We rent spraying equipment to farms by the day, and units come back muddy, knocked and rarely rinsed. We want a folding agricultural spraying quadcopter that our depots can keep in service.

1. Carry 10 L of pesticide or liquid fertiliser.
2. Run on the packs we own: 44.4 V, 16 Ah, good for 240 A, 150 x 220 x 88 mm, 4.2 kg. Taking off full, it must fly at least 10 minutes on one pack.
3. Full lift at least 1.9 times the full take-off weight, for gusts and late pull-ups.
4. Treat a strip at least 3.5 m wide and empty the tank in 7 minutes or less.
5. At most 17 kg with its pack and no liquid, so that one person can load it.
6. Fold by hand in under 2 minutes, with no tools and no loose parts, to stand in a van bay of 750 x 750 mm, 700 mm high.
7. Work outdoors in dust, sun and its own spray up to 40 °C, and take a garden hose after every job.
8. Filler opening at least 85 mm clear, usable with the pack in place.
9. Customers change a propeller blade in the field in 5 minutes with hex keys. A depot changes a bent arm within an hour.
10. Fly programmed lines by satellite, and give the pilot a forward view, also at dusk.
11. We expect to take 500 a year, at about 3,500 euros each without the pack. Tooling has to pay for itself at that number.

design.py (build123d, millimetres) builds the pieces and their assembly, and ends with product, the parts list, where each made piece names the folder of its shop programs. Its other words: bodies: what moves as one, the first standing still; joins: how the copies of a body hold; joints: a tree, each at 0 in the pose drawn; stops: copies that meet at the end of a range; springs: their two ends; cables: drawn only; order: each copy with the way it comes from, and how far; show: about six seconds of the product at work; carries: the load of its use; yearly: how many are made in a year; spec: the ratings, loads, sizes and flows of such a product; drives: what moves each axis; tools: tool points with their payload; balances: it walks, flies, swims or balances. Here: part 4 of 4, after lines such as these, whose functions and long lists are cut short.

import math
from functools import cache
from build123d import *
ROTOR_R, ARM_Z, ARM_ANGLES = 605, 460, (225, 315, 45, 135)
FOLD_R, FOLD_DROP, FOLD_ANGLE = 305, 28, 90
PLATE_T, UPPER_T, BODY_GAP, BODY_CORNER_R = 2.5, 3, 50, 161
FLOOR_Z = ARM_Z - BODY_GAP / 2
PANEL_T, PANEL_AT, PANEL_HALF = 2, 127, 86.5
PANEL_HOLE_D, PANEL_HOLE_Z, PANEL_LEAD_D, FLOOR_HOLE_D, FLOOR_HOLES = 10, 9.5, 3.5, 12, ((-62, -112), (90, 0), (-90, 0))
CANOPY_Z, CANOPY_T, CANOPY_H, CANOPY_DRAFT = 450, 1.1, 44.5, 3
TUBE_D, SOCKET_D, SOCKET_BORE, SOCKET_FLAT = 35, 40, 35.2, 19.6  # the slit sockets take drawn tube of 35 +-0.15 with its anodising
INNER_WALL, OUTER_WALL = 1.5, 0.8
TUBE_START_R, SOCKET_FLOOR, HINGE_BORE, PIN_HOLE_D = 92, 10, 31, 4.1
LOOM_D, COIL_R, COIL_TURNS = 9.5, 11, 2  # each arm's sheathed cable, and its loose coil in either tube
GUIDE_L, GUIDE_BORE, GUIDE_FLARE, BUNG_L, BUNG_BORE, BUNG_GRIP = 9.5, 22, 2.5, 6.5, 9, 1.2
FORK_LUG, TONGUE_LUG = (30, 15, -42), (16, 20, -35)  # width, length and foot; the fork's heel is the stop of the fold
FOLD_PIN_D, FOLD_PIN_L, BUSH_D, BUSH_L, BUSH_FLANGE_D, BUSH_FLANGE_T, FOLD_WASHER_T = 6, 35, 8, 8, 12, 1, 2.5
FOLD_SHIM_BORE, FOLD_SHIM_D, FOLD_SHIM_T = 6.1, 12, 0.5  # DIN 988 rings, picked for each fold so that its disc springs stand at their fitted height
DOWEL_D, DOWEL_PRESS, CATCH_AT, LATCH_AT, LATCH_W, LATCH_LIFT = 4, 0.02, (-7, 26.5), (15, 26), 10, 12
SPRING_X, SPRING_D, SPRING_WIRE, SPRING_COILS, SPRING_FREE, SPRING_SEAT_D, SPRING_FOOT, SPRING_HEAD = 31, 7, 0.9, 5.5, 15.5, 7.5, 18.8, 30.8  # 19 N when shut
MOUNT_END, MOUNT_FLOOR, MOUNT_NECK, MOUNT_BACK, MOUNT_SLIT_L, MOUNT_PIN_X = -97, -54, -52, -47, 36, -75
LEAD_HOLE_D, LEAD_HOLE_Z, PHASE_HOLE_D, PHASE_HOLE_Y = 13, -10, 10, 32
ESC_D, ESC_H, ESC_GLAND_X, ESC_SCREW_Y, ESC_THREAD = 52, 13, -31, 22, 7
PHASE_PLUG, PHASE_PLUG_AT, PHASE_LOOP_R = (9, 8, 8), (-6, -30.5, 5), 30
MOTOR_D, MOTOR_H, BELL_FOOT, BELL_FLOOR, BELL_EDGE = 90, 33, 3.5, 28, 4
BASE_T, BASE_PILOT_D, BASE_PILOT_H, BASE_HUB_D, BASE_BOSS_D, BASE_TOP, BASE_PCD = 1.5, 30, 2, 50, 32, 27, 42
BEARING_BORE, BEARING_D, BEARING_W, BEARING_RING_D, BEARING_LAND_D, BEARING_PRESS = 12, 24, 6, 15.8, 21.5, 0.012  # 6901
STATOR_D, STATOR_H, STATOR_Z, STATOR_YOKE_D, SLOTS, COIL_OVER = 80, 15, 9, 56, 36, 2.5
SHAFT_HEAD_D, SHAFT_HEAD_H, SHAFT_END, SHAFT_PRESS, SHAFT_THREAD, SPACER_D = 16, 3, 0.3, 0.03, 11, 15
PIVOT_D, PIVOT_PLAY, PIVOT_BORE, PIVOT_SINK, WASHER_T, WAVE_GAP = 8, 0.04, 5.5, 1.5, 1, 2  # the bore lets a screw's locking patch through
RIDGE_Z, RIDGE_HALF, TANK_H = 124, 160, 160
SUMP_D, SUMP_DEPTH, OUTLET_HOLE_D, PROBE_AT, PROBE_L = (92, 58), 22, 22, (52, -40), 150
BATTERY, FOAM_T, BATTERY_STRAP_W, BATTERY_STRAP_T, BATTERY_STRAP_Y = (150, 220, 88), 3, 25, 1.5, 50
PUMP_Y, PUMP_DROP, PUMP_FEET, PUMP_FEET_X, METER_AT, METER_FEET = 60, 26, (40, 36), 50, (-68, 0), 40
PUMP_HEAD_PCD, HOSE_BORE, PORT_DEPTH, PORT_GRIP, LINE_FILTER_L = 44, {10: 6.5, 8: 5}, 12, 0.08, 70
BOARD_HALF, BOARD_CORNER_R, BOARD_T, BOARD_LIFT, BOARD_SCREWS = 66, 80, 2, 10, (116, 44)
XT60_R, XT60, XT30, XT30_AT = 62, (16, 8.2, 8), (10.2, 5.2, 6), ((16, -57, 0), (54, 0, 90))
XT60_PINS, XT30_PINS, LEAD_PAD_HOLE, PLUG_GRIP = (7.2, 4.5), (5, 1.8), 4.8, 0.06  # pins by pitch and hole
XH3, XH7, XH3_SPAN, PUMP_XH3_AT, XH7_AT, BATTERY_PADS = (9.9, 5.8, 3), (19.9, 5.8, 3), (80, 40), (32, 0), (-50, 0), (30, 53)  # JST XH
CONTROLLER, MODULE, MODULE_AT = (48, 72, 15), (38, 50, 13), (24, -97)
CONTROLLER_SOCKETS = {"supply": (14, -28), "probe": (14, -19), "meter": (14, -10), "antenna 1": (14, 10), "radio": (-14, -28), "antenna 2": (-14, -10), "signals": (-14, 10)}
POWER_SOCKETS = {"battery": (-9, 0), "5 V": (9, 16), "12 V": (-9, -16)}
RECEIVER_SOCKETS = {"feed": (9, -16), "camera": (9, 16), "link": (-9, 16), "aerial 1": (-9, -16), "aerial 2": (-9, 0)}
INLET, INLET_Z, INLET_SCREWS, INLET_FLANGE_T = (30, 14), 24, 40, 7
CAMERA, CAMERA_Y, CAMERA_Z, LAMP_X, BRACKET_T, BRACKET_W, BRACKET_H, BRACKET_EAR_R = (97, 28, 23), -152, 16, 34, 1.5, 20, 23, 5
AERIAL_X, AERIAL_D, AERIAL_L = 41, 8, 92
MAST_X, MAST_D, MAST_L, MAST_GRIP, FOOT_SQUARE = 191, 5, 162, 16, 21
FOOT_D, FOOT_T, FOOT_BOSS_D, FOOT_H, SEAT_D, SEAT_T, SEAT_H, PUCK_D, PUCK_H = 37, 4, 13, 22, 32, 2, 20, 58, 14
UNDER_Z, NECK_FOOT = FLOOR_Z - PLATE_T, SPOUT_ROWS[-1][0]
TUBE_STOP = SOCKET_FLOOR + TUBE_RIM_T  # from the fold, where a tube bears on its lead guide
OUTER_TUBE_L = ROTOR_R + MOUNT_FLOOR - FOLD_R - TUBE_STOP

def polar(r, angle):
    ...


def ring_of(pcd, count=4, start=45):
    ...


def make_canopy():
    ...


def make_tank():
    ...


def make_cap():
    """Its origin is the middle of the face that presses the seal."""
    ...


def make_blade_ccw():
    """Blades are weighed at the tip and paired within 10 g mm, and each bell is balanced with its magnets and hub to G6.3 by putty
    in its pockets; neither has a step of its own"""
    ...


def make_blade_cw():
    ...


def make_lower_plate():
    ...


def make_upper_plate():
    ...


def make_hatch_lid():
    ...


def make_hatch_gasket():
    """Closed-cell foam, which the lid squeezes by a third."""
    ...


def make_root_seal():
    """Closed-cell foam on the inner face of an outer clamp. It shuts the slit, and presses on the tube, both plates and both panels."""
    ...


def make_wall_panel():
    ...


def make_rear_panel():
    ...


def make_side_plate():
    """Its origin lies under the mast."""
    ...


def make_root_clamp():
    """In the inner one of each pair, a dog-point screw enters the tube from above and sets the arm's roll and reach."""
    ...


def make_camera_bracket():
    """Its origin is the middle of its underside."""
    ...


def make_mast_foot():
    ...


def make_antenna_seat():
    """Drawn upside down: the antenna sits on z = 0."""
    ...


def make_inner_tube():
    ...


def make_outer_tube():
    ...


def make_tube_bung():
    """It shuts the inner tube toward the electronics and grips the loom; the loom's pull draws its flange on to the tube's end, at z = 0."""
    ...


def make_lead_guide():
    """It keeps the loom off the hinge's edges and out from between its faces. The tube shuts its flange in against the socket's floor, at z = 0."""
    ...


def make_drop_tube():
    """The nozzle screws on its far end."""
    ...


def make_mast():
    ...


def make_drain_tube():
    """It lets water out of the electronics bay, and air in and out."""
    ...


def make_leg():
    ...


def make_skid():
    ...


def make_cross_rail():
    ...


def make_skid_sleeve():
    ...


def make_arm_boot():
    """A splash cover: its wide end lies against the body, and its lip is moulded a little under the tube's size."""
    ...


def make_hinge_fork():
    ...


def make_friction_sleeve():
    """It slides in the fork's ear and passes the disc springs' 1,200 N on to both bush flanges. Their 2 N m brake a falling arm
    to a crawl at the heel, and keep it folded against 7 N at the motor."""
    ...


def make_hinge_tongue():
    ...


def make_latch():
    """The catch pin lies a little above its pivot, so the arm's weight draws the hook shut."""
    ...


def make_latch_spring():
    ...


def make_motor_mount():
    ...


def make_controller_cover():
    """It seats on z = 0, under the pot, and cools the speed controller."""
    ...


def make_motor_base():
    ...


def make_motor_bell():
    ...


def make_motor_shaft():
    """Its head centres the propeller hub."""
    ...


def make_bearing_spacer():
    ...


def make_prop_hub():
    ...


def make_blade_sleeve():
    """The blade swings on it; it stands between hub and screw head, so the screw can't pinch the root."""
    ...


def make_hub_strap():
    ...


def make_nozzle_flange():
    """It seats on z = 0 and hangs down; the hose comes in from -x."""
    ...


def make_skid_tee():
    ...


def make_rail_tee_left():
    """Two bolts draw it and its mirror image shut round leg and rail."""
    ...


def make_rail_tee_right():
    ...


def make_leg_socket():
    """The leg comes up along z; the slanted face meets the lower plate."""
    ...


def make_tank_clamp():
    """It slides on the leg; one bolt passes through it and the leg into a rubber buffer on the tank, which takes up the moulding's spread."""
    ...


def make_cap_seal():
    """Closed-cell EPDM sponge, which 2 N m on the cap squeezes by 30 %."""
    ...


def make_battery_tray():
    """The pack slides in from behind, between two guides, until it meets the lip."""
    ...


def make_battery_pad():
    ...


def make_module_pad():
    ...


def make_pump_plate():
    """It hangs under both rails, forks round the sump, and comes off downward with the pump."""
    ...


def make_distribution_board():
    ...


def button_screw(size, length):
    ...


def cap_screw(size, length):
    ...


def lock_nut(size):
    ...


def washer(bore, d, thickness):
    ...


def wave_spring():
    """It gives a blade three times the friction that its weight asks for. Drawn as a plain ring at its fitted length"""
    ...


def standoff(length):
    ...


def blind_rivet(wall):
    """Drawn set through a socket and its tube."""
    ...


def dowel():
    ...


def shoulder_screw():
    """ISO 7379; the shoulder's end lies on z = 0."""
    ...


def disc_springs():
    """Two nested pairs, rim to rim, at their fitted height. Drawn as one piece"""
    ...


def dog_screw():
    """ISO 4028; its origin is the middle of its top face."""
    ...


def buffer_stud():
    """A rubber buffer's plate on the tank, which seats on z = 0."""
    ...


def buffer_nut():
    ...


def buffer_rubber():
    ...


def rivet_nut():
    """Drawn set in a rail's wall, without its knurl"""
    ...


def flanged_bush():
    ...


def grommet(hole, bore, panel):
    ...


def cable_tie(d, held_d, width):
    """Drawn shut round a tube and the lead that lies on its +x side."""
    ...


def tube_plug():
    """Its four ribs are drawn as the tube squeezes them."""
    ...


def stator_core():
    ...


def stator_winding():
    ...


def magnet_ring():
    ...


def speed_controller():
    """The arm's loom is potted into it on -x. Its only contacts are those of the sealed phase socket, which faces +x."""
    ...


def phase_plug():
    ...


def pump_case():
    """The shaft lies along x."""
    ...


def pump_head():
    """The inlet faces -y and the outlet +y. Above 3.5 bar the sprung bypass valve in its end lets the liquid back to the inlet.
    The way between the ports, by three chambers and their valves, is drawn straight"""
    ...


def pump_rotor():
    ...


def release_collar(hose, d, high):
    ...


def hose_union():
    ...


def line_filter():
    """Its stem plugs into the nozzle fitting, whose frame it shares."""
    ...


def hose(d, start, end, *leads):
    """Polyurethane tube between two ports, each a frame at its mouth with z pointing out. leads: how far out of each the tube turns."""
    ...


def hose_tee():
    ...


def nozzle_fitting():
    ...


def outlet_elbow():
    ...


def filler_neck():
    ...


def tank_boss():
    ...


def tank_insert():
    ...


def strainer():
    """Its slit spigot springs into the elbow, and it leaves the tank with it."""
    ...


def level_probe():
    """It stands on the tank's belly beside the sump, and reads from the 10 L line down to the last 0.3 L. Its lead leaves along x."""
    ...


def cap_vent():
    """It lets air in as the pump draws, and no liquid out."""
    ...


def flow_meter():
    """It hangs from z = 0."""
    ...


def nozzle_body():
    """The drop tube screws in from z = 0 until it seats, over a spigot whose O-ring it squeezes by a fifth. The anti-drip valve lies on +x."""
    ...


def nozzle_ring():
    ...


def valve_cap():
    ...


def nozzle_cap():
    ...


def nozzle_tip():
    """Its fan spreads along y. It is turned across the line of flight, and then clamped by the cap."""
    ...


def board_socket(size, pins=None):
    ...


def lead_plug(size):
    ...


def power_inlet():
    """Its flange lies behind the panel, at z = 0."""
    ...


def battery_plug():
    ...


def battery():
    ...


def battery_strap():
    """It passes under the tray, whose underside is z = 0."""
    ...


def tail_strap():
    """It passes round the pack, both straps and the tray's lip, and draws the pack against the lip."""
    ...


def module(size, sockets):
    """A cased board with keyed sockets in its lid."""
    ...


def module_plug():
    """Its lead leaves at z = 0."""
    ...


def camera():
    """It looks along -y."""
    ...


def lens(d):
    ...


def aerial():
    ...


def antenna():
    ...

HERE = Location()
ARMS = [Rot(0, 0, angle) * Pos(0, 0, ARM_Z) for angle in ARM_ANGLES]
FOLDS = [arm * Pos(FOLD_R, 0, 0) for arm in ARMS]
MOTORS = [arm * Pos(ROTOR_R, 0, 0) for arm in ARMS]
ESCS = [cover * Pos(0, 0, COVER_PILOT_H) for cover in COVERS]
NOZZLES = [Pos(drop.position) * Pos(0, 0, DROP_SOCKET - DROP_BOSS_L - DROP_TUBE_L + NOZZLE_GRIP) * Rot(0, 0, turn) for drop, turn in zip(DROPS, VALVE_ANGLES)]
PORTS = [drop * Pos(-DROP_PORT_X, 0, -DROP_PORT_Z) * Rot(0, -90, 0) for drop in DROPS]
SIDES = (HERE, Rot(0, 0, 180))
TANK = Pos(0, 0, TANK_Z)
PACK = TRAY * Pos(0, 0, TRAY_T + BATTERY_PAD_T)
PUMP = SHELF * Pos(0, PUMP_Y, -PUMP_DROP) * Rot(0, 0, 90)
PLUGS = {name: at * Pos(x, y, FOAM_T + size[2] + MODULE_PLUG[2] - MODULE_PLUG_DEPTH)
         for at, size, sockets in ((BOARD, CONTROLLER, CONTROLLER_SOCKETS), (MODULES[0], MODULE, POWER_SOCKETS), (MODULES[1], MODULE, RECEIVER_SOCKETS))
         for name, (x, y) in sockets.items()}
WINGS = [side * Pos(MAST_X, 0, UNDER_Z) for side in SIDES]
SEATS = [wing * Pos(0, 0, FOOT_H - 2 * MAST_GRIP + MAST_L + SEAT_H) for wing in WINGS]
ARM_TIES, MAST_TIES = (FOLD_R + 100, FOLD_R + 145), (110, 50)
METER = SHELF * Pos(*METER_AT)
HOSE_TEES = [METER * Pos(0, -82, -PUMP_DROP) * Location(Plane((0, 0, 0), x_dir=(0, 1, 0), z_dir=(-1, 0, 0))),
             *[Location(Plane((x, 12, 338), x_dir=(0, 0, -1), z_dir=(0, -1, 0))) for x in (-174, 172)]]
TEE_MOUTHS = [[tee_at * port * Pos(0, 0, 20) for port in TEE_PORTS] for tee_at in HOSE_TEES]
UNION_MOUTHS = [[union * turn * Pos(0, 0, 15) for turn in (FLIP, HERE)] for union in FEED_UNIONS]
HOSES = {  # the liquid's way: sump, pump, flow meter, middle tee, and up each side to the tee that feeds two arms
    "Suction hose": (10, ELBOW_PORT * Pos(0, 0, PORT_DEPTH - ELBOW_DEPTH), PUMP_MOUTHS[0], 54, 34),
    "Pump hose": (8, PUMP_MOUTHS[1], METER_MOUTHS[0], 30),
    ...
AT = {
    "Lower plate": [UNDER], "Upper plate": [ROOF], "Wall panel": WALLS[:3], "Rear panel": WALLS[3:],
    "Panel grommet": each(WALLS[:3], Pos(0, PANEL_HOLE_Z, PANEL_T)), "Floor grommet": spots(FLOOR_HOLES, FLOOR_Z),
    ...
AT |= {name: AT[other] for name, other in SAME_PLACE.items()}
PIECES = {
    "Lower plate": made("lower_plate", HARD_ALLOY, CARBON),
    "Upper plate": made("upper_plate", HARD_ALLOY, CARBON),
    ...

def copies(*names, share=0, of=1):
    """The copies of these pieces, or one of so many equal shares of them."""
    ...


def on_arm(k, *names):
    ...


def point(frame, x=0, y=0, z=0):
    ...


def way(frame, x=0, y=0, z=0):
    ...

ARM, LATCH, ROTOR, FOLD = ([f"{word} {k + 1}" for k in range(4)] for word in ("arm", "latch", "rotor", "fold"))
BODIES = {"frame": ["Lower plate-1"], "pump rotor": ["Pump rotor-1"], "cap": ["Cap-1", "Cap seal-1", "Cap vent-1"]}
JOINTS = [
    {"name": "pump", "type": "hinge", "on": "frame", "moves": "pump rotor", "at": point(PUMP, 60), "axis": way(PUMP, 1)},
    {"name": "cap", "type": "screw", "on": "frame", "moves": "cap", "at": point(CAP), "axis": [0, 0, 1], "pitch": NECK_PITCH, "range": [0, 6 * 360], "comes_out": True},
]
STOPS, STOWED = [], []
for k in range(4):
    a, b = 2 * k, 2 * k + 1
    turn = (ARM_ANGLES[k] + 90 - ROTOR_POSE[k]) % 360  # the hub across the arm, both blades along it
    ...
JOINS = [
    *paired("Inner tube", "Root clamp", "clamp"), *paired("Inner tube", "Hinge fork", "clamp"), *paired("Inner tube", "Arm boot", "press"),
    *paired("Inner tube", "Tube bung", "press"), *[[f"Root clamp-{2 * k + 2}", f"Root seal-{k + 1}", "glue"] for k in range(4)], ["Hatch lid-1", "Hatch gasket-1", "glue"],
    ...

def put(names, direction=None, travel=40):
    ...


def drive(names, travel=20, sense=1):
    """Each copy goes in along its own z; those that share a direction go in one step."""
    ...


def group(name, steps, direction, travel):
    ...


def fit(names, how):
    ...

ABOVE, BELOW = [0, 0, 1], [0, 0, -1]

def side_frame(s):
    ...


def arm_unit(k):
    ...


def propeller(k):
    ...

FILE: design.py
def plumb(name, body, k, mouth_at):
    """A hose goes into its first port, and the next fitting is pushed on its free end."""
    first = put([f"{name}-1"], way(mouth_at, z=-1)) if name == "Meter hose" else fit([f"{name}-1"], "threaded")
    return first + put(copies(*body, share=k, of=len(AT[body[0]])), way(mouth_at, z=-1), 18)


TEE_UNIT, UNION_UNIT = ("Hose tee", "Tee collar"), ("Feed union", "Feed union collar")


# Each lead is drawn in before the step that closes its way and gets its plug afterwards, and the arms' hoses go on before their ties;
# none has a step of its own
ORDER = [
    *put(["Tank-1"]), *drive(copies("Tank insert", "Filler neck", "Tank boss")),
    *group("outlet", put(["Outlet elbow-1", "Elbow collar-1"]) + put(["Strainer-1"], ABOVE), BELOW, 60), *drive(["Level probe-1"], PROBE_L + 10),
    *[step for k in range(4) for step in drive(copies("Buffer stud", "Buffer rubber", "Buffer nut", share=k, of=4))],
    *drive(["Battery tray-1"]), *drive(copies("Tray screw")), *drive(["Battery pad-1"]),
    *[step for s in range(2) for step in group(f"rail {s + 1}", put([f"Cross rail-{s + 1}"]) + drive(copies("Pump plate nut", share=1 - s, of=2)), BELOW, 60)],
    *side_frame(0), *side_frame(1), *drive(copies("Rail bolt"), 40), *drive(copies("Rail nut")), *drive(copies("Tank bolt"), 50),
    *group("pump unit", put(["Pump plate-1"]) + put(["Pump case-1", "Pump head-1", "Pump rotor-1"], BELOW) + drive(copies("Pump head screw"), 40) + put(["Flow meter-1"], BELOW)
           + drive(copies("Pump screw", "Meter screw")), BELOW, 50), *drive(copies("Pump plate screw")),
    *group("chassis", put(["Lower plate-1"]) + drive(copies("Floor grommet")) + put(["Drain tube-1"], BELOW) + put(copies("Root clamp"), ABOVE, 60) + drive(copies("Floor screw"))
           + drive(copies("Root seal"), sense=-1)
           + drive(copies("Canopy post", "Board post", "Plate spacer")) + drive(copies("Post screw")) + put(copies("Side plate"), BELOW) + drive(copies("Side plate bolt"))
           + drive(copies("Side plate nut")) + drive(copies("Mast foot")) + drive(copies("Foot bolt")) + drive(copies("Foot nut"))
           + drive(["Camera bracket-1"]) + drive(copies("Aerial")) + drive(copies("Aerial screw")), ABOVE, 120),
    *drive(copies("Leg screw")),
    *group("board", put(["Distribution board-1"]) + drive(copies("Motor socket", "Throttle socket", "Supply socket", "Signal socket")), ABOVE, 60),
    *drive(copies("Board screw")), *drive(copies("Module pad"), 60), *drive(copies("Flight controller", "Power module", "Receiver"), 60),
    *[step for k in range(4) for step in arm_unit(k)], *drive(copies("Root pin")), *drive(copies("Clamp screw"), 40),
    *drive(copies("Motor plug", "Throttle plug", "Supply plug", "Signal plug", "Module plug"), 50),
    *[step for k in range(3) for step in group(f"wall {k + 1}", put([f"Wall panel-{k + 1}"]) + drive([f"Panel grommet-{k + 1}"]), ABOVE, 60)],
    *group("rear wall", put(["Rear panel-1"]) + drive(["Power inlet-1"], sense=-1) + drive(copies("Inlet screw")), ABOVE, 60),
    *drive(["Upper plate-1"]), *drive(copies("Roof screw", "Spacer screw")),
    *group("lid", put(["Hatch lid-1"]) + put(["Hatch gasket-1"], BELOW), ABOVE, 30), *drive(copies("Lid screw")),
    *put(copies("Camera", "Camera lens", "Lamp lens"), [0, -1, 0]), *drive(copies("Camera screw"), 10),
    *drive(["Canopy-1"], 60), *drive(copies("Canopy screw")),
    *drive(copies("Mast")), *put(copies("Antenna seat"), ABOVE), *drive(copies("Antenna")), *fit(copies("Mast tie"), "tied"),
    *fit(["Suction hose-1"], "threaded"), *fit(["Pump hose-1"], "threaded"), *plumb("Meter hose", TEE_UNIT, 0, TEE_MOUTHS[0][2]),
    *[step for s, side in enumerate(("Left", "Right")) for step in
      plumb(f"{side} feed hose", UNION_UNIT, s, UNION_MOUTHS[s][0]) + plumb(f"{side} riser hose", TEE_UNIT, s + 1, TEE_MOUTHS[s + 1][2])],
    *fit(copies("Hose tie"), "tied"), *[step for k in range(4) for step in propeller(k)],
    {"put": ["Battery-1"], "from": [0, 1, 0], "travel": 260}, *fit(copies("Battery strap"), "tied"), *fit(["Tail strap-1"], "tied"),
    *group("cap", put(["Cap-1"]) + put(["Cap seal-1"], BELOW) + put(["Cap vent-1"], ABOVE), ABOVE, 40), *drive(["Battery plug-1"]),
]


# ---- Leads and hoses

def run(d, finish, *stations):
    """Each station is (body, frame, place, heading), the last two in that frame."""
    return {"d": d, "finish": finish, "through": [[body, point(frame, *place), way(frame, *heading)] for body, frame, place, heading in stations]}


def on_frame(place, heading, frame=HERE):
    return "frame", frame, place, heading


X, Y, Z, NX, NY, NZ = (1, 0, 0), (0, 1, 0), (0, 0, 1), (-1, 0, 0), (0, -1, 0), (0, 0, -1)
RED, BLACK, HOSE = "red rubber", "black rubber", "clear"
BOARD_Z = FLOOR_Z + BOARD_LIFT + BOARD_T


def coil(body, frame, start, end):
    """The stations of a loose coil in a tube along x, which begins and ends on the axis. It stores 26 mm."""
    def place(u):
        return Vector(start + (end - start) * u, *polar(COIL_R * (1 - abs(2 * u - 1) ** 3) ** 2, 360 * COIL_TURNS * u))
    shares = [n / (6 * COIL_TURNS) for n in range(6 * COIL_TURNS + 1)]
    return [(body, frame, place(u), (place(u + 0.001) - place(u - 0.001)).normalized()) for u in shares]


def arm_leads(k):
    """One sheathed loom runs from the speed controller to the bung, and parts behind it. Its two coils give the 44 mm that the fold
    draws out, or let the controller's cover down."""
    arm, fold, motor, parting = ARMS[k], FOLDS[k], MOTORS[k], TUBE_START_R - 5
    leads = [run(LOOM_D, BLACK, on_frame((parting, 0, 0), X, arm), *coil("frame", arm, TUBE_START_R + BUNG_L, FOLD_R - TUBE_STOP),
                 *coil(ARM[k], fold, TUBE_STOP, TUBE_STOP + OUTER_TUBE_L - 42),
                 *[(ARM[k], motor, (x, 0, LEAD_HOLE_Z), X) for x in (MOUNT_FLOOR, ESC_GLAND_X)])]
    leads += [run(4.2, colour, on_frame((XT60_R + XT60[1] / 2, side * XT60_PINS[0] / 2, BOARD_Z + 17 - ARM_Z), X, arm), on_frame((parting, side * 2.2, -1), X, arm))
              for colour, side in ((RED, 1), (BLACK, -1))]
    leads.append(run(2.4, BLACK, on_frame((0, 0, XH3_TOP - BOARD_Z), Z, AT["Throttle plug"][k]), on_frame((XT60_R - 4, 0, 18), X, arm), on_frame((parting, 0, 3), X, arm)))
    x, y, z = PHASE_PLUG_AT
    for up, out in ring_of(4.4, 3, 90):  # the phase leads loop half round the controller, so they are plugged with the cover hanging 60 mm low
        leads.append(run(3.4, BLACK, *[(ARM[k], motor, (up, PHASE_HOLE_Y + out - 0.5, height), NZ) for height in (STATOR_Z - COIL_OVER - 1, -1)],
                         *[(ARM[k], ESCS[k] * Rot(0, 0, turn), (PHASE_LOOP_R + out, 0, z + up), NY) for turn in (60, 10, -40)],
                         (ARM[k], ESCS[k], (x + PHASE_PLUG[2], y - out, z + up), NX)))
    return leads


def arm_hose(k):
    side, ahead = (1 if k in (1, 2) else -1), (1 if k > 1 else -1)
    tee_at, arm, hang = HOSE_TEES[2 if side > 0 else 1], ARMS[k], -TUBE_D / 2 - 4
    past_the_leg = ([on_frame((side * 171, -100, 385), (0, -1, 0.9))] if ahead < 0 else
                    [on_frame((side * 176, 72, 350), (-side * 0.3, 1, 0.6)), on_frame((side * 138, 112, 398), (0, 1, 0.9)), on_frame((205, 0, -36), (1, 0, -0.1), arm)])
    return run(8, HOSE, on_frame((0, 0, -ahead * 23.5), (0, 0, -ahead), tee_at), *past_the_leg,
                on_frame((FOLD_R - 40, 0, FORK_LUG[2] - 7), (1, 0, -0.1), arm), (ARM[k], arm, (FOLD_R + 45, 0, FORK_LUG[2] + 2), (1, 0, 0.4)),
                *[(ARM[k], arm, (r, 0, hang), X) for r in ARM_TIES], (ARM[k], PORTS[k], (0, 0, LINE_FILTER_L + 3.5), NZ))


def antenna_lead(s):
    wing, top, hole = WINGS[s], SEATS[s].position.Z - UNDER_Z, PLATE_T + PANEL_HOLE_Z
    return run(PANEL_LEAD_D, BLACK, on_frame((PUCK_D / 2 - 8, 0, top), NZ, wing), *[on_frame(((MAST_D + PANEL_LEAD_D) / 2, 0, z), NZ, wing) for z in MAST_TIES],
               on_frame((2, 12, FOOT_H + 2), (-1, 0.6, -1.2), wing), on_frame((-26, 6, hole), (-1, -0.2, 0), wing), on_frame((PANEL_AT + 12 - MAST_X, 0, hole), NX, wing),
               on_frame((PANEL_AT - 10 - MAST_X, 0, hole), NX, wing), on_frame((66, 10, BOARD_Z + 27), (-1, 0, 0.4), SIDES[s]),
               on_frame((26, 10, BOARD_Z + 34), NX, SIDES[s]), at_plug(f"antenna {s + 1}", NZ))


def at_plug(name, heading):
    return on_frame((0, 0, 0), heading, PLUGS[name])


def arch(d, start, end):
    """A lead between two plugs that point up."""
    start, end, bend = Vector(start), Vector(end), 3 * d + 2
    along, top = Vector(end.X - start.X, end.Y - start.Y).normalized(), max(start.Z, end.Z) + bend
    return run(d, BLACK, on_frame(start, Z), *[on_frame((at.X, at.Y, top), along) for at in (start + along * bend, end - along * bend)], on_frame(end, NZ))


def through_the_floor(x, y):
    hole = FLOOR_HOLES[1]
    return [on_frame((hole[0] + x, hole[1] + y, FLOOR_Z + 8), NZ), on_frame((hole[0] + x, hole[1] + y, UNDER_Z - 10), NZ)]


def sensor_lead(name, x, y, *rest):
    """From the flight controller, through the floor and down the tank's side, at that y."""
    plug = PLUGS[name]
    return run(2.4, BLACK, at_plug(name, Z), on_frame((10, 0, 10), X, plug), on_frame((72, plug.position.Y / 2, plug.position.Z + 8), (1, 0.3, -0.4)),
               *through_the_floor(x, -1.8), on_frame((150, y, 345), (1, 0, -1)), on_frame((166, y, 280), NZ), on_frame((142, y, 190), (-0.7, 0, -1)), *rest)


XT30_TOP, XH3_TOP = (BOARD_Z + size[2] + 2 * size[1] for size in (XT30, XH3))
PUMP_PARTING = on_frame((72, 2, XT30_TOP + 16), X)

# Rails, all from the 44.4 V 16 Ah battery through the anti-spark plug, which is the main switch and stops every drive:
#   44.4 V, 65 A in hover and 220 A for seconds: 8 AWG leads, inlet to distribution board
#   44.4 V to each speed controller, which holds its motor to 55 A: XT60, 12 AWG pair in the arm's loom; three 14 AWG phase leads to its stator
#   44.4 V, 1.4 A to the pump, behind a 5 A fuse that breaks 1,500 A: XT30, in one sheath with its speed signal, which has a 3-pin plug of its own
#   44.4 V, 1 A to the power module, behind a like fuse: XT30
#   12 V 2 A from the power module: receiver, and through it the camera and lamps
#   5 V 3 A from the power module: flight controller, and through it both antennas, flow meter and level probe
# Four throttles and the pump's speed go from the flight controller to the board's 7-pin socket, and from its 3-pin sockets to the arms and the pump.
# The motors have no brakes or encoders; the handset's cut-off zeroes all five signals.
CABLES = [
    *[lead for k in range(4) for lead in arm_leads(k)],
    *[run(6.5, colour, on_frame((x, BATTERY[1] / 2 + 3, 64), Y, PACK), on_frame((x, 188, 428), Z), on_frame((x, PANEL_AT + 32, FLOOR_Z + INLET_Z), NY))
      for colour, x in ((RED, 8), (BLACK, -8))],
    *[run(6.5, colour, on_frame((side * 8, PANEL_AT - 16, FLOOR_Z + INLET_Z), NY), on_frame((side * 12, 74, BOARD_Z + 24), (0, -1, 0.1)),
          on_frame((side * BATTERY_PADS[0] / 2, BATTERY_PADS[1], BOARD_Z), NZ)) for colour, side in ((RED, 1), (BLACK, -1))],
    antenna_lead(0), antenna_lead(1),
    arch(3.5, (*XT30_AT[0][:2], XT30_TOP), PLUGS["battery"].position), arch(3, (*XH7_AT, XH3_TOP), PLUGS["signals"].position),
    *[arch(d, PLUGS[start].position, PLUGS[end].position) for d, start, end in ((3, "5 V", "supply"), (3, "link", "radio"), (2.5, "12 V", "feed"))],
    run(PANEL_LEAD_D, BLACK, *[on_frame((0, y, FLOOR_Z + PANEL_HOLE_Z), Y) for y in (CAMERA_Y + CAMERA[1] / 2, 5 - PANEL_AT)],
        on_frame((0, -106, FLOOR_Z + 24), (0, 0.3, 1)), on_frame((6, -11, 17), (-0.5, 0.9, 0), PLUGS["camera"]), at_plug("camera", NZ)),
    *[run(1.8, BLACK, on_frame((side * AERIAL_X, CAMERA_Y + AERIAL_D / 2 + 1, UNDER_Z - 8), Y),
          on_frame((FLOOR_HOLES[0][0] + 6, FLOOR_HOLES[0][1] - 6 + side * 1.2, UNDER_Z - 12), (-1, 1, 0.3)),
          *[on_frame((FLOOR_HOLES[0][0], FLOOR_HOLES[0][1] + side * 1.2, z), Z) for z in (UNDER_Z - 2, FLOOR_Z + 12)],
          on_frame((-10, 0, 10), X, PLUGS[name]), at_plug(name, NZ)) for side, name in ((-1, "aerial 1"), (1, "aerial 2"))],
    run(1.6, BLACK, on_frame((*PUMP_XH3_AT, XH3_TOP), Z), on_frame((46, 2, XT30_TOP + 16), X), PUMP_PARTING),  # the pump's speed signal
    run(3, BLACK, on_frame((*XT30_AT[1][:2], XT30_TOP), Z), PUMP_PARTING),
    run(3.8, BLACK, PUMP_PARTING, *through_the_floor(0, 1.8), on_frame((150, -20, 345), (1, 0, -1)),
        on_frame((166, -20, 280), NZ), on_frame((152, 20, 205), (-0.4, 1, -0.7)), on_frame((118, 96, 168), (-0.6, 1, -0.5)), on_frame((36, 200, 120), (-1, 0.2, -0.3)),
        on_frame((108, 0, 0), NX, PUMP)),
    sensor_lead("probe", -1.6, -32, on_frame((8, 0, 9.5), NX, AT["Level probe"][0])),
    sensor_lead("meter", 1.6, -26, on_frame((60, -30, 118), (-1, 0, -0.3)), on_frame((-30, -20, 82), NX), on_frame((0, 0, -PUMP_DROP - 10), Z, METER)),
    *[arm_hose(k) for k in range(4)],  # 8 x 5 hose from each side tee to a line filter; it bends with the fold, so it stands among the cables
]

SPRAY = {**{name: 2160 for name in ROTOR}, "pump": 2160}
STOW = {name: angle + 2160 * (name in ROTOR) for pose in STOWED for name, angle in pose.items()}

if __name__ == "__main__":
    assembly = Compound(children=[
        *[at * make_lower_plate() for at in AT["Lower plate"]],  # Lower plate
        *[at * make_upper_plate() for at in AT["Upper plate"]],  # Upper plate
        *[at * make_hatch_gasket() for at in AT["Hatch gasket"]],  # Hatch gasket
        *[at * make_hatch_lid() for at in AT["Hatch lid"]],  # Hatch lid
        *[at * button_screw(3, 8) for at in AT["Lid screw"]],  # Lid screw
        *[at * make_wall_panel() for at in AT["Wall panel"]],  # Wall panel
        *[at * make_rear_panel() for at in AT["Rear panel"]],  # Rear panel
        *[at * grommet(PANEL_HOLE_D, PANEL_LEAD_D, PANEL_T) for at in AT["Panel grommet"]],  # Panel grommet
        *[at * grommet(FLOOR_HOLE_D, 8, PLATE_T) for at in AT["Floor grommet"]],  # Floor grommet
        *[at * make_drain_tube() for at in AT["Drain tube"]],  # Drain tube
        *[at * make_root_clamp() for at in AT["Root clamp"]],  # Root clamp
        *[at * cap_screw(4, 16) for at in AT["Clamp screw"]],  # Clamp screw
        *[at * dog_screw() for at in AT["Root pin"]],  # Root pin
        *[at * make_root_seal() for at in AT["Root seal"]],  # Root seal
        *[at * button_screw(4, 10) for at in AT["Floor screw"]],  # Floor screw
        *[at * button_screw(4, 10) for at in AT["Roof screw"]],  # Roof screw
        *[at * standoff(BODY_GAP) for at in AT["Plate spacer"]],  # Plate spacer
        *[at * button_screw(3, 8) for at in AT["Spacer screw"]],  # Spacer screw
        *[at * make_canopy() for at in AT["Canopy"]],  # Canopy
        *[at * standoff(CANOPY_Z - FLOOR_Z) for at in AT["Canopy post"]],  # Canopy post
        *[at * button_screw(3, 6) for at in AT["Canopy screw"]],  # Canopy screw
        *[at * button_screw(3, 8) for at in AT["Post screw"]],  # Post screw
        *[at * make_side_plate() for at in AT["Side plate"]],  # Side plate
        *[at * button_screw(4, 12) for at in AT["Side plate bolt"]],  # Side plate bolt
        *[at * lock_nut(4) for at in AT["Side plate nut"]],  # Side plate nut
        *[at * make_mast_foot() for at in AT["Mast foot"]],  # Mast foot
        *[at * button_screw(3, 12) for at in AT["Foot bolt"]],  # Foot bolt
        *[at * lock_nut(3) for at in AT["Foot nut"]],  # Foot nut
        *[at * make_mast() for at in AT["Mast"]],  # Mast
        *[at * make_antenna_seat() for at in AT["Antenna seat"]],  # Antenna seat
        *[at * antenna() for at in AT["Antenna"]],  # Antenna
        *[at * cable_tie(MAST_D, PANEL_LEAD_D, 2.5) for at in AT["Mast tie"]],  # Mast tie
        *[at * make_camera_bracket() for at in AT["Camera bracket"]],  # Camera bracket
        *[at * camera() for at in AT["Camera"]],  # Camera
        *[at * button_screw(3, 8) for at in AT["Camera screw"]],  # Camera screw
        *[at * lens(12) for at in AT["Camera lens"]],  # Camera lens
        *[at * lens(14) for at in AT["Lamp lens"]],  # Lamp lens
        *[at * aerial() for at in AT["Aerial"]],  # Aerial
        *[at * button_screw(3, 10) for at in AT["Aerial screw"]],  # Aerial screw
        *[at * standoff(BOARD_LIFT) for at in AT["Board post"]],  # Board post
        *[at * make_distribution_board() for at in AT["Distribution board"]],  # Distribution board
        *[at * button_screw(3, 6) for at in AT["Board screw"]],  # Board screw
        *[at * board_socket(XT60, XT60_PINS) for at in AT["Motor socket"]],  # Motor socket
        *[at * lead_plug(XT60) for at in AT["Motor plug"]],  # Motor plug
        *[at * board_socket(XH3) for at in AT["Throttle socket"]],  # Throttle socket
        *[at * lead_plug(XH3) for at in AT["Throttle plug"]],  # Throttle plug
        *[at * board_socket(XT30, XT30_PINS) for at in AT["Supply socket"]],  # Supply socket
        *[at * lead_plug(XT30) for at in AT["Supply plug"]],  # Supply plug
        *[at * board_socket(XH7) for at in AT["Signal socket"]],  # Signal socket
        *[at * lead_plug(XH7) for at in AT["Signal plug"]],  # Signal plug
        *[at * make_module_pad() for at in AT["Module pad"]],  # Module pad
        *[at * module(CONTROLLER, CONTROLLER_SOCKETS) for at in AT["Flight controller"]],  # Flight controller
        *[at * module(MODULE, POWER_SOCKETS) for at in AT["Power module"]],  # Power module
        *[at * module(MODULE, RECEIVER_SOCKETS) for at in AT["Receiver"]],  # Receiver
        *[at * module_plug() for at in AT["Module plug"]],  # Module plug
        *[at * power_inlet() for at in AT["Power inlet"]],  # Power inlet
        *[at * button_screw(3, 8) for at in AT["Inlet screw"]],  # Inlet screw
        *[at * battery_plug() for at in AT["Battery plug"]],  # Battery plug
        *[at * make_inner_tube() for at in AT["Inner tube"]],  # Inner tube
        *[at * make_tube_bung() for at in AT["Tube bung"]],  # Tube bung
        *[at * make_lead_guide() for at in AT["Fork guide"]],  # Fork guide
        *[at * make_lead_guide() for at in AT["Tongue guide"]],  # Tongue guide
        *[at * make_arm_boot() for at in AT["Arm boot"]],  # Arm boot
        *[at * make_hinge_fork() for at in AT["Hinge fork"]],  # Hinge fork
        *[at * make_hinge_tongue() for at in AT["Hinge tongue"]],  # Hinge tongue
        *[at * make_outer_tube() for at in AT["Outer tube"]],  # Outer tube
        *[at * cap_screw(3, 10) for at in AT["Fork screw"]],  # Fork screw
        *[at * cap_screw(3, 10) for at in AT["Tongue screw"]],  # Tongue screw
        *[at * blind_rivet(INNER_WALL) for at in AT["Fork rivet"]],  # Fork rivet
        *[at * blind_rivet(OUTER_WALL) for at in AT["Tube rivet"]],  # Tube rivet
        *[at * flanged_bush() for at in AT["Fold bush"]],  # Fold bush
        *[at * shoulder_screw() for at in AT["Fold bolt"]],  # Fold bolt
        *[at * make_friction_sleeve() for at in AT["Friction sleeve"]],  # Friction sleeve
        *[at * washer(FOLD_SHIM_BORE, FOLD_SHIM_D, FOLD_SHIM_T) for at in AT["Fold shim"]],  # Fold shim
        *[at * disc_springs() for at in AT["Fold spring"]],  # Fold spring
        *[at * washer(5.3, 10, FOLD_WASHER_T) for at in AT["Fold washer"]],  # Fold washer
        *[at * lock_nut(5) for at in AT["Fold nut"]],  # Fold nut
        *[at * dowel() for at in AT["Catch pin"]],  # Catch pin
        *[at * dowel() for at in AT["Latch pin"]],  # Latch pin
        *[at * make_latch() for at in AT["Latch"]],  # Latch
        *[at * make_latch_spring() for at in AT["Latch spring"]],  # Latch spring
        *[at * cable_tie(TUBE_D, 8, 3.6) for at in AT["Hose tie"]],  # Hose tie
        *[at * make_motor_mount() for at in AT["Motor mount"]],  # Motor mount
        *[at * cap_screw(3, 10) for at in AT["Mount screw"]],  # Mount screw
        *[at * washer(LEAD_HOLE_D - 1.8, LEAD_HOLE_D + 0.4, 13) for at in AT["Lead sleeve"]],  # Lead sleeve
        *[at * washer(PHASE_HOLE_D - 1.8, PHASE_HOLE_D + 0.4, 5.5) for at in AT["Phase sleeve"]],  # Phase sleeve
        *[at * make_motor_base() for at in AT["Motor base"]],  # Motor base
        *[at * button_screw(4, 10) for at in AT["Motor screw"]],  # Motor screw
        *[at * stator_core() for at in AT["Stator core"]],  # Stator core
        *[at * stator_winding() for at in AT["Stator winding"]],  # Stator winding
        *[at * magnet_ring() for at in AT["Magnet ring"]],  # Magnet ring
        *[at * washer(BEARING_RING_D + 0.6, BEARING_D, BEARING_W) for at in AT["Bearing outer ring"]],  # Bearing outer ring
        *[at * washer(BEARING_BORE, BEARING_RING_D, BEARING_W) for at in AT["Bearing inner ring"]],  # Bearing inner ring
        *[at * make_controller_cover() for at in AT["Controller cover"]],  # Controller cover
        *[at * speed_controller() for at in AT["Speed controller"]],  # Speed controller
        *[at * button_screw(3, 8) for at in AT["Controller screw"]],  # Controller screw
        *[at * phase_plug() for at in AT["Phase plug"]],  # Phase plug
        *[at * button_screw(3, 8) for at in AT["Cover screw"]],  # Cover screw
        *[at * make_nozzle_flange() for at in AT["Nozzle flange"]],  # Nozzle flange
        *[at * button_screw(3, 8) for at in AT["Flange screw"]],  # Flange screw
        *[at * make_drop_tube() for at in AT["Drop tube"]],  # Drop tube
        *[at * nozzle_fitting() for at in AT["Nozzle fitting"]],  # Nozzle fitting
        *[at * release_collar(6, 10, 2.5) for at in AT["Fitting collar"]],  # Fitting collar
        *[at * nozzle_body() for at in AT["Nozzle body"]],  # Nozzle body
        *[at * nozzle_ring() for at in AT["Nozzle seal"]],  # Nozzle seal
        *[at * valve_cap() for at in AT["Valve cap"]],  # Valve cap
        *[at * nozzle_cap() for at in AT["Nozzle cap"]],  # Nozzle cap
        *[at * nozzle_tip() for at in AT["Nozzle tip"]],  # Nozzle tip
        *[at * washer(5, 15.6, 2) for at in AT["Nozzle gasket"]],  # Nozzle gasket
        *[at * line_filter() for at in AT["Line filter"]],  # Line filter
        *[at * release_collar(8, 13.5, 3.5) for at in AT["Filter collar"]],  # Filter collar
        *[at * make_motor_bell() for at in AT["Motor bell"]],  # Motor bell
        *[at * make_motor_shaft() for at in AT["Motor shaft"]],  # Motor shaft
        *[at * washer(BEARING_BORE + 0.1, SPACER_D + 0.5, BELL_FLOOR - BASE_TOP) for at in AT["Bearing shim"]],  # Bearing shim
        *[at * make_bearing_spacer() for at in AT["Bearing spacer"]],  # Bearing spacer
        *[at * washer(5.3, 15, 1.2) for at in AT["Shaft washer"]],  # Shaft washer
        *[at * button_screw(5, 10) for at in AT["Shaft screw"]],  # Shaft screw
        *[at * make_prop_hub() for at in AT["Prop hub"]],  # Prop hub
        *[at * button_screw(4, 10) for at in AT["Hub screw"]],  # Hub screw
        *[at * make_hub_strap() for at in AT["Hub strap"]],  # Hub strap
        *[at * button_screw(3, 8) for at in AT["Strap screw"]],  # Strap screw
        *[at * make_blade_sleeve() for at in AT["Blade sleeve"]],  # Blade sleeve
        *[at * button_screw(5, 20) for at in AT["Blade bolt"]],  # Blade bolt
        *[at * washer(8.4, 16, WASHER_T) for at in AT["Lower washer"]],  # Lower washer
        *[at * washer(8.4, 16, WASHER_T) for at in AT["Upper washer"]],  # Upper washer
        *[at * wave_spring() for at in AT["Wave spring"]],  # Wave spring
        *[at * make_blade_ccw() for at in AT["Blade CCW"]],  # Blade CCW
        *[at * make_blade_cw() for at in AT["Blade CW"]],  # Blade CW
        *[at * make_skid() for at in AT["Skid"]],  # Skid
        *[at * make_skid_sleeve() for at in AT["Skid sleeve"]],  # Skid sleeve
        *[at * tube_plug() for at in AT["Skid plug"]],  # Skid plug
        *[at * make_skid_tee() for at in AT["Skid tee"]],  # Skid tee
        *[at * make_rail_tee_left() for at in AT["Rail tee left"]],  # Rail tee left
        *[at * make_rail_tee_right() for at in AT["Rail tee right"]],  # Rail tee right
        *[at * make_leg() for at in AT["Leg"]],  # Leg
        *[at * make_leg_socket() for at in AT["Leg socket"]],  # Leg socket
        *[at * button_screw(4, 8) for at in AT["Leg screw"]],  # Leg screw

        *[at * button_screw(4, 30) for at in AT["Gear bolt"]],  # Gear bolt
        *[at * lock_nut(4) for at in AT["Gear nut"]],  # Gear nut
        *[at * button_screw(4, 35) for at in AT["Rail bolt"]],  # Rail bolt
        *[at * lock_nut(4) for at in AT["Rail nut"]],  # Rail nut
        *[at * make_cross_rail() for at in AT["Cross rail"]],  # Cross rail
        *[at * make_tank_clamp() for at in AT["Tank clamp"]],  # Tank clamp
        *[at * cap_screw(4, 30) for at in AT["Tank bolt"]],  # Tank bolt
        *[at * buffer_stud() for at in AT["Buffer stud"]],  # Buffer stud
        *[at * buffer_rubber() for at in AT["Buffer rubber"]],  # Buffer rubber
        *[at * buffer_nut() for at in AT["Buffer nut"]],  # Buffer nut
        *[at * make_tank() for at in AT["Tank"]],  # Tank
        *[at * filler_neck() for at in AT["Filler neck"]],  # Filler neck
        *[at * tank_insert() for at in AT["Tank insert"]],  # Tank insert
        *[at * tank_boss() for at in AT["Tank boss"]],  # Tank boss
        *[at * strainer() for at in AT["Strainer"]],  # Strainer
        *[at * outlet_elbow() for at in AT["Outlet elbow"]],  # Outlet elbow
        *[at * release_collar(10, 14, 3) for at in AT["Elbow collar"]],  # Elbow collar
        *[at * level_probe() for at in AT["Level probe"]],  # Level probe
        *[at * make_cap() for at in AT["Cap"]],  # Cap
        *[at * make_cap_seal() for at in AT["Cap seal"]],  # Cap seal
        *[at * cap_vent() for at in AT["Cap vent"]],  # Cap vent
        *[at * make_battery_tray() for at in AT["Battery tray"]],  # Battery tray
        *[at * button_screw(4, 8) for at in AT["Tray screw"]],  # Tray screw
        *[at * make_battery_pad() for at in AT["Battery pad"]],  # Battery pad
        *[at * battery() for at in AT["Battery"]],  # Battery
        *[at * battery_strap() for at in AT["Battery strap"]],  # Battery strap
        *[at * tail_strap() for at in AT["Tail strap"]],  # Tail strap
        *[at * make_pump_plate() for at in AT["Pump plate"]],  # Pump plate
        *[at * button_screw(4, 10) for at in AT["Pump plate screw"]],  # Pump plate screw
        *[at * rivet_nut() for at in AT["Pump plate nut"]],  # Pump plate nut
        *[at * pump_case() for at in AT["Pump case"]],  # Pump case
        *[at * pump_head() for at in AT["Pump head"]],  # Pump head
        *[at * pump_rotor() for at in AT["Pump rotor"]],  # Pump rotor
        *[at * cap_screw(3, 35) for at in AT["Pump head screw"]],  # Pump head screw
        *[at * button_screw(4, 8) for at in AT["Pump screw"]],  # Pump screw
        *[at * flow_meter() for at in AT["Flow meter"]],  # Flow meter
        *[at * button_screw(3, 8) for at in AT["Meter screw"]],  # Meter screw
        *[at * hose_tee() for at in AT["Hose tee"]],  # Hose tee
        *[at * release_collar(8, 13.5, 3.5) for at in AT["Tee collar"]],  # Tee collar
        *[at * hose_union() for at in AT["Feed union"]],  # Feed union
        *[at * release_collar(8, 13.5, 3.5) for at in AT["Feed union collar"]],  # Feed union collar
        *[at * hose(*HOSES["Suction hose"]) for at in AT["Suction hose"]],  # Suction hose
        *[at * hose(*HOSES["Pump hose"]) for at in AT["Pump hose"]],  # Pump hose
        *[at * hose(*HOSES["Meter hose"]) for at in AT["Meter hose"]],  # Meter hose
        *[at * hose(*HOSES["Left feed hose"]) for at in AT["Left feed hose"]],  # Left feed hose
        *[at * hose(*HOSES["Right feed hose"]) for at in AT["Right feed hose"]],  # Right feed hose
        *[at * hose(*HOSES["Left riser hose"]) for at in AT["Left riser hose"]],  # Left riser hose
        *[at * hose(*HOSES["Right riser hose"]) for at in AT["Right riser hose"]],  # Right riser hose
    ])

product = {
    "name": "Ten-litre folding spray quadcopter",
    "yearly": 500,
    "pieces": PIECES, "bodies": BODIES, "joins": JOINS, "joints": JOINTS, "stops": STOPS,
    "springs": [{"copy": f"Latch spring-{k + 1}", "from": [ARM[k], point(FOLDS[k], SPRING_X, 0, SPRING_FOOT)], "to": [LATCH[k], point(FOLDS[k], SPRING_X, 0, SPRING_HEAD)]}
                for k in range(4)],
    "drives": [*[{"joint": ROTOR[k], "by": on_arm(k, "Stator core", "Magnet ring"), "rated": 2.5, "peak": 5, "speed": 3840 * 6} for k in range(4)],
               {"joint": "pump", "by": ["Pump case-1", "Pump rotor-1"], "rated": 0.12, "peak": 0.2, "speed": 3500 * 6}],
    "tools": [{"on": "Tank-1", "at": point(TANK, z=TANK_H / 2), "payload_kg": 10}],
    "balances": True,
    "carries": [{"on": ["Tank-1"], "newtons": 100}],
    "cables": CABLES, "order": ORDER,
    "show": [{"move": SPRAY, "seconds": 3, "steady": True, "light": True}, {"move": STOW, "seconds": 1.2}, {"move": {name: LATCH_LIFT for name in LATCH}, "seconds": 0.3},
             {"move": {**{name: FOLD_ANGLE for name in FOLD}, **{name: 0 for name in LATCH}}, "seconds": 1.5}],
    "spec": {"grams": 15000, "volts": 44.4, "size": [None, None, 620],
             "flows": [{"of": "water", "bar": 3.5, "in": point(PORTS[k], z=LINE_FILTER_L - 6), "out": point(NOZZLES[k], z=-63), "bore": 0.8} for k in range(4)],
             "loads": [{"on": "Motor mount-1", "newtons": 137, "way": ABOVE, "at": point(MOTORS[0])}]},  # 14 kgf of thrust; the four arms are alike
}
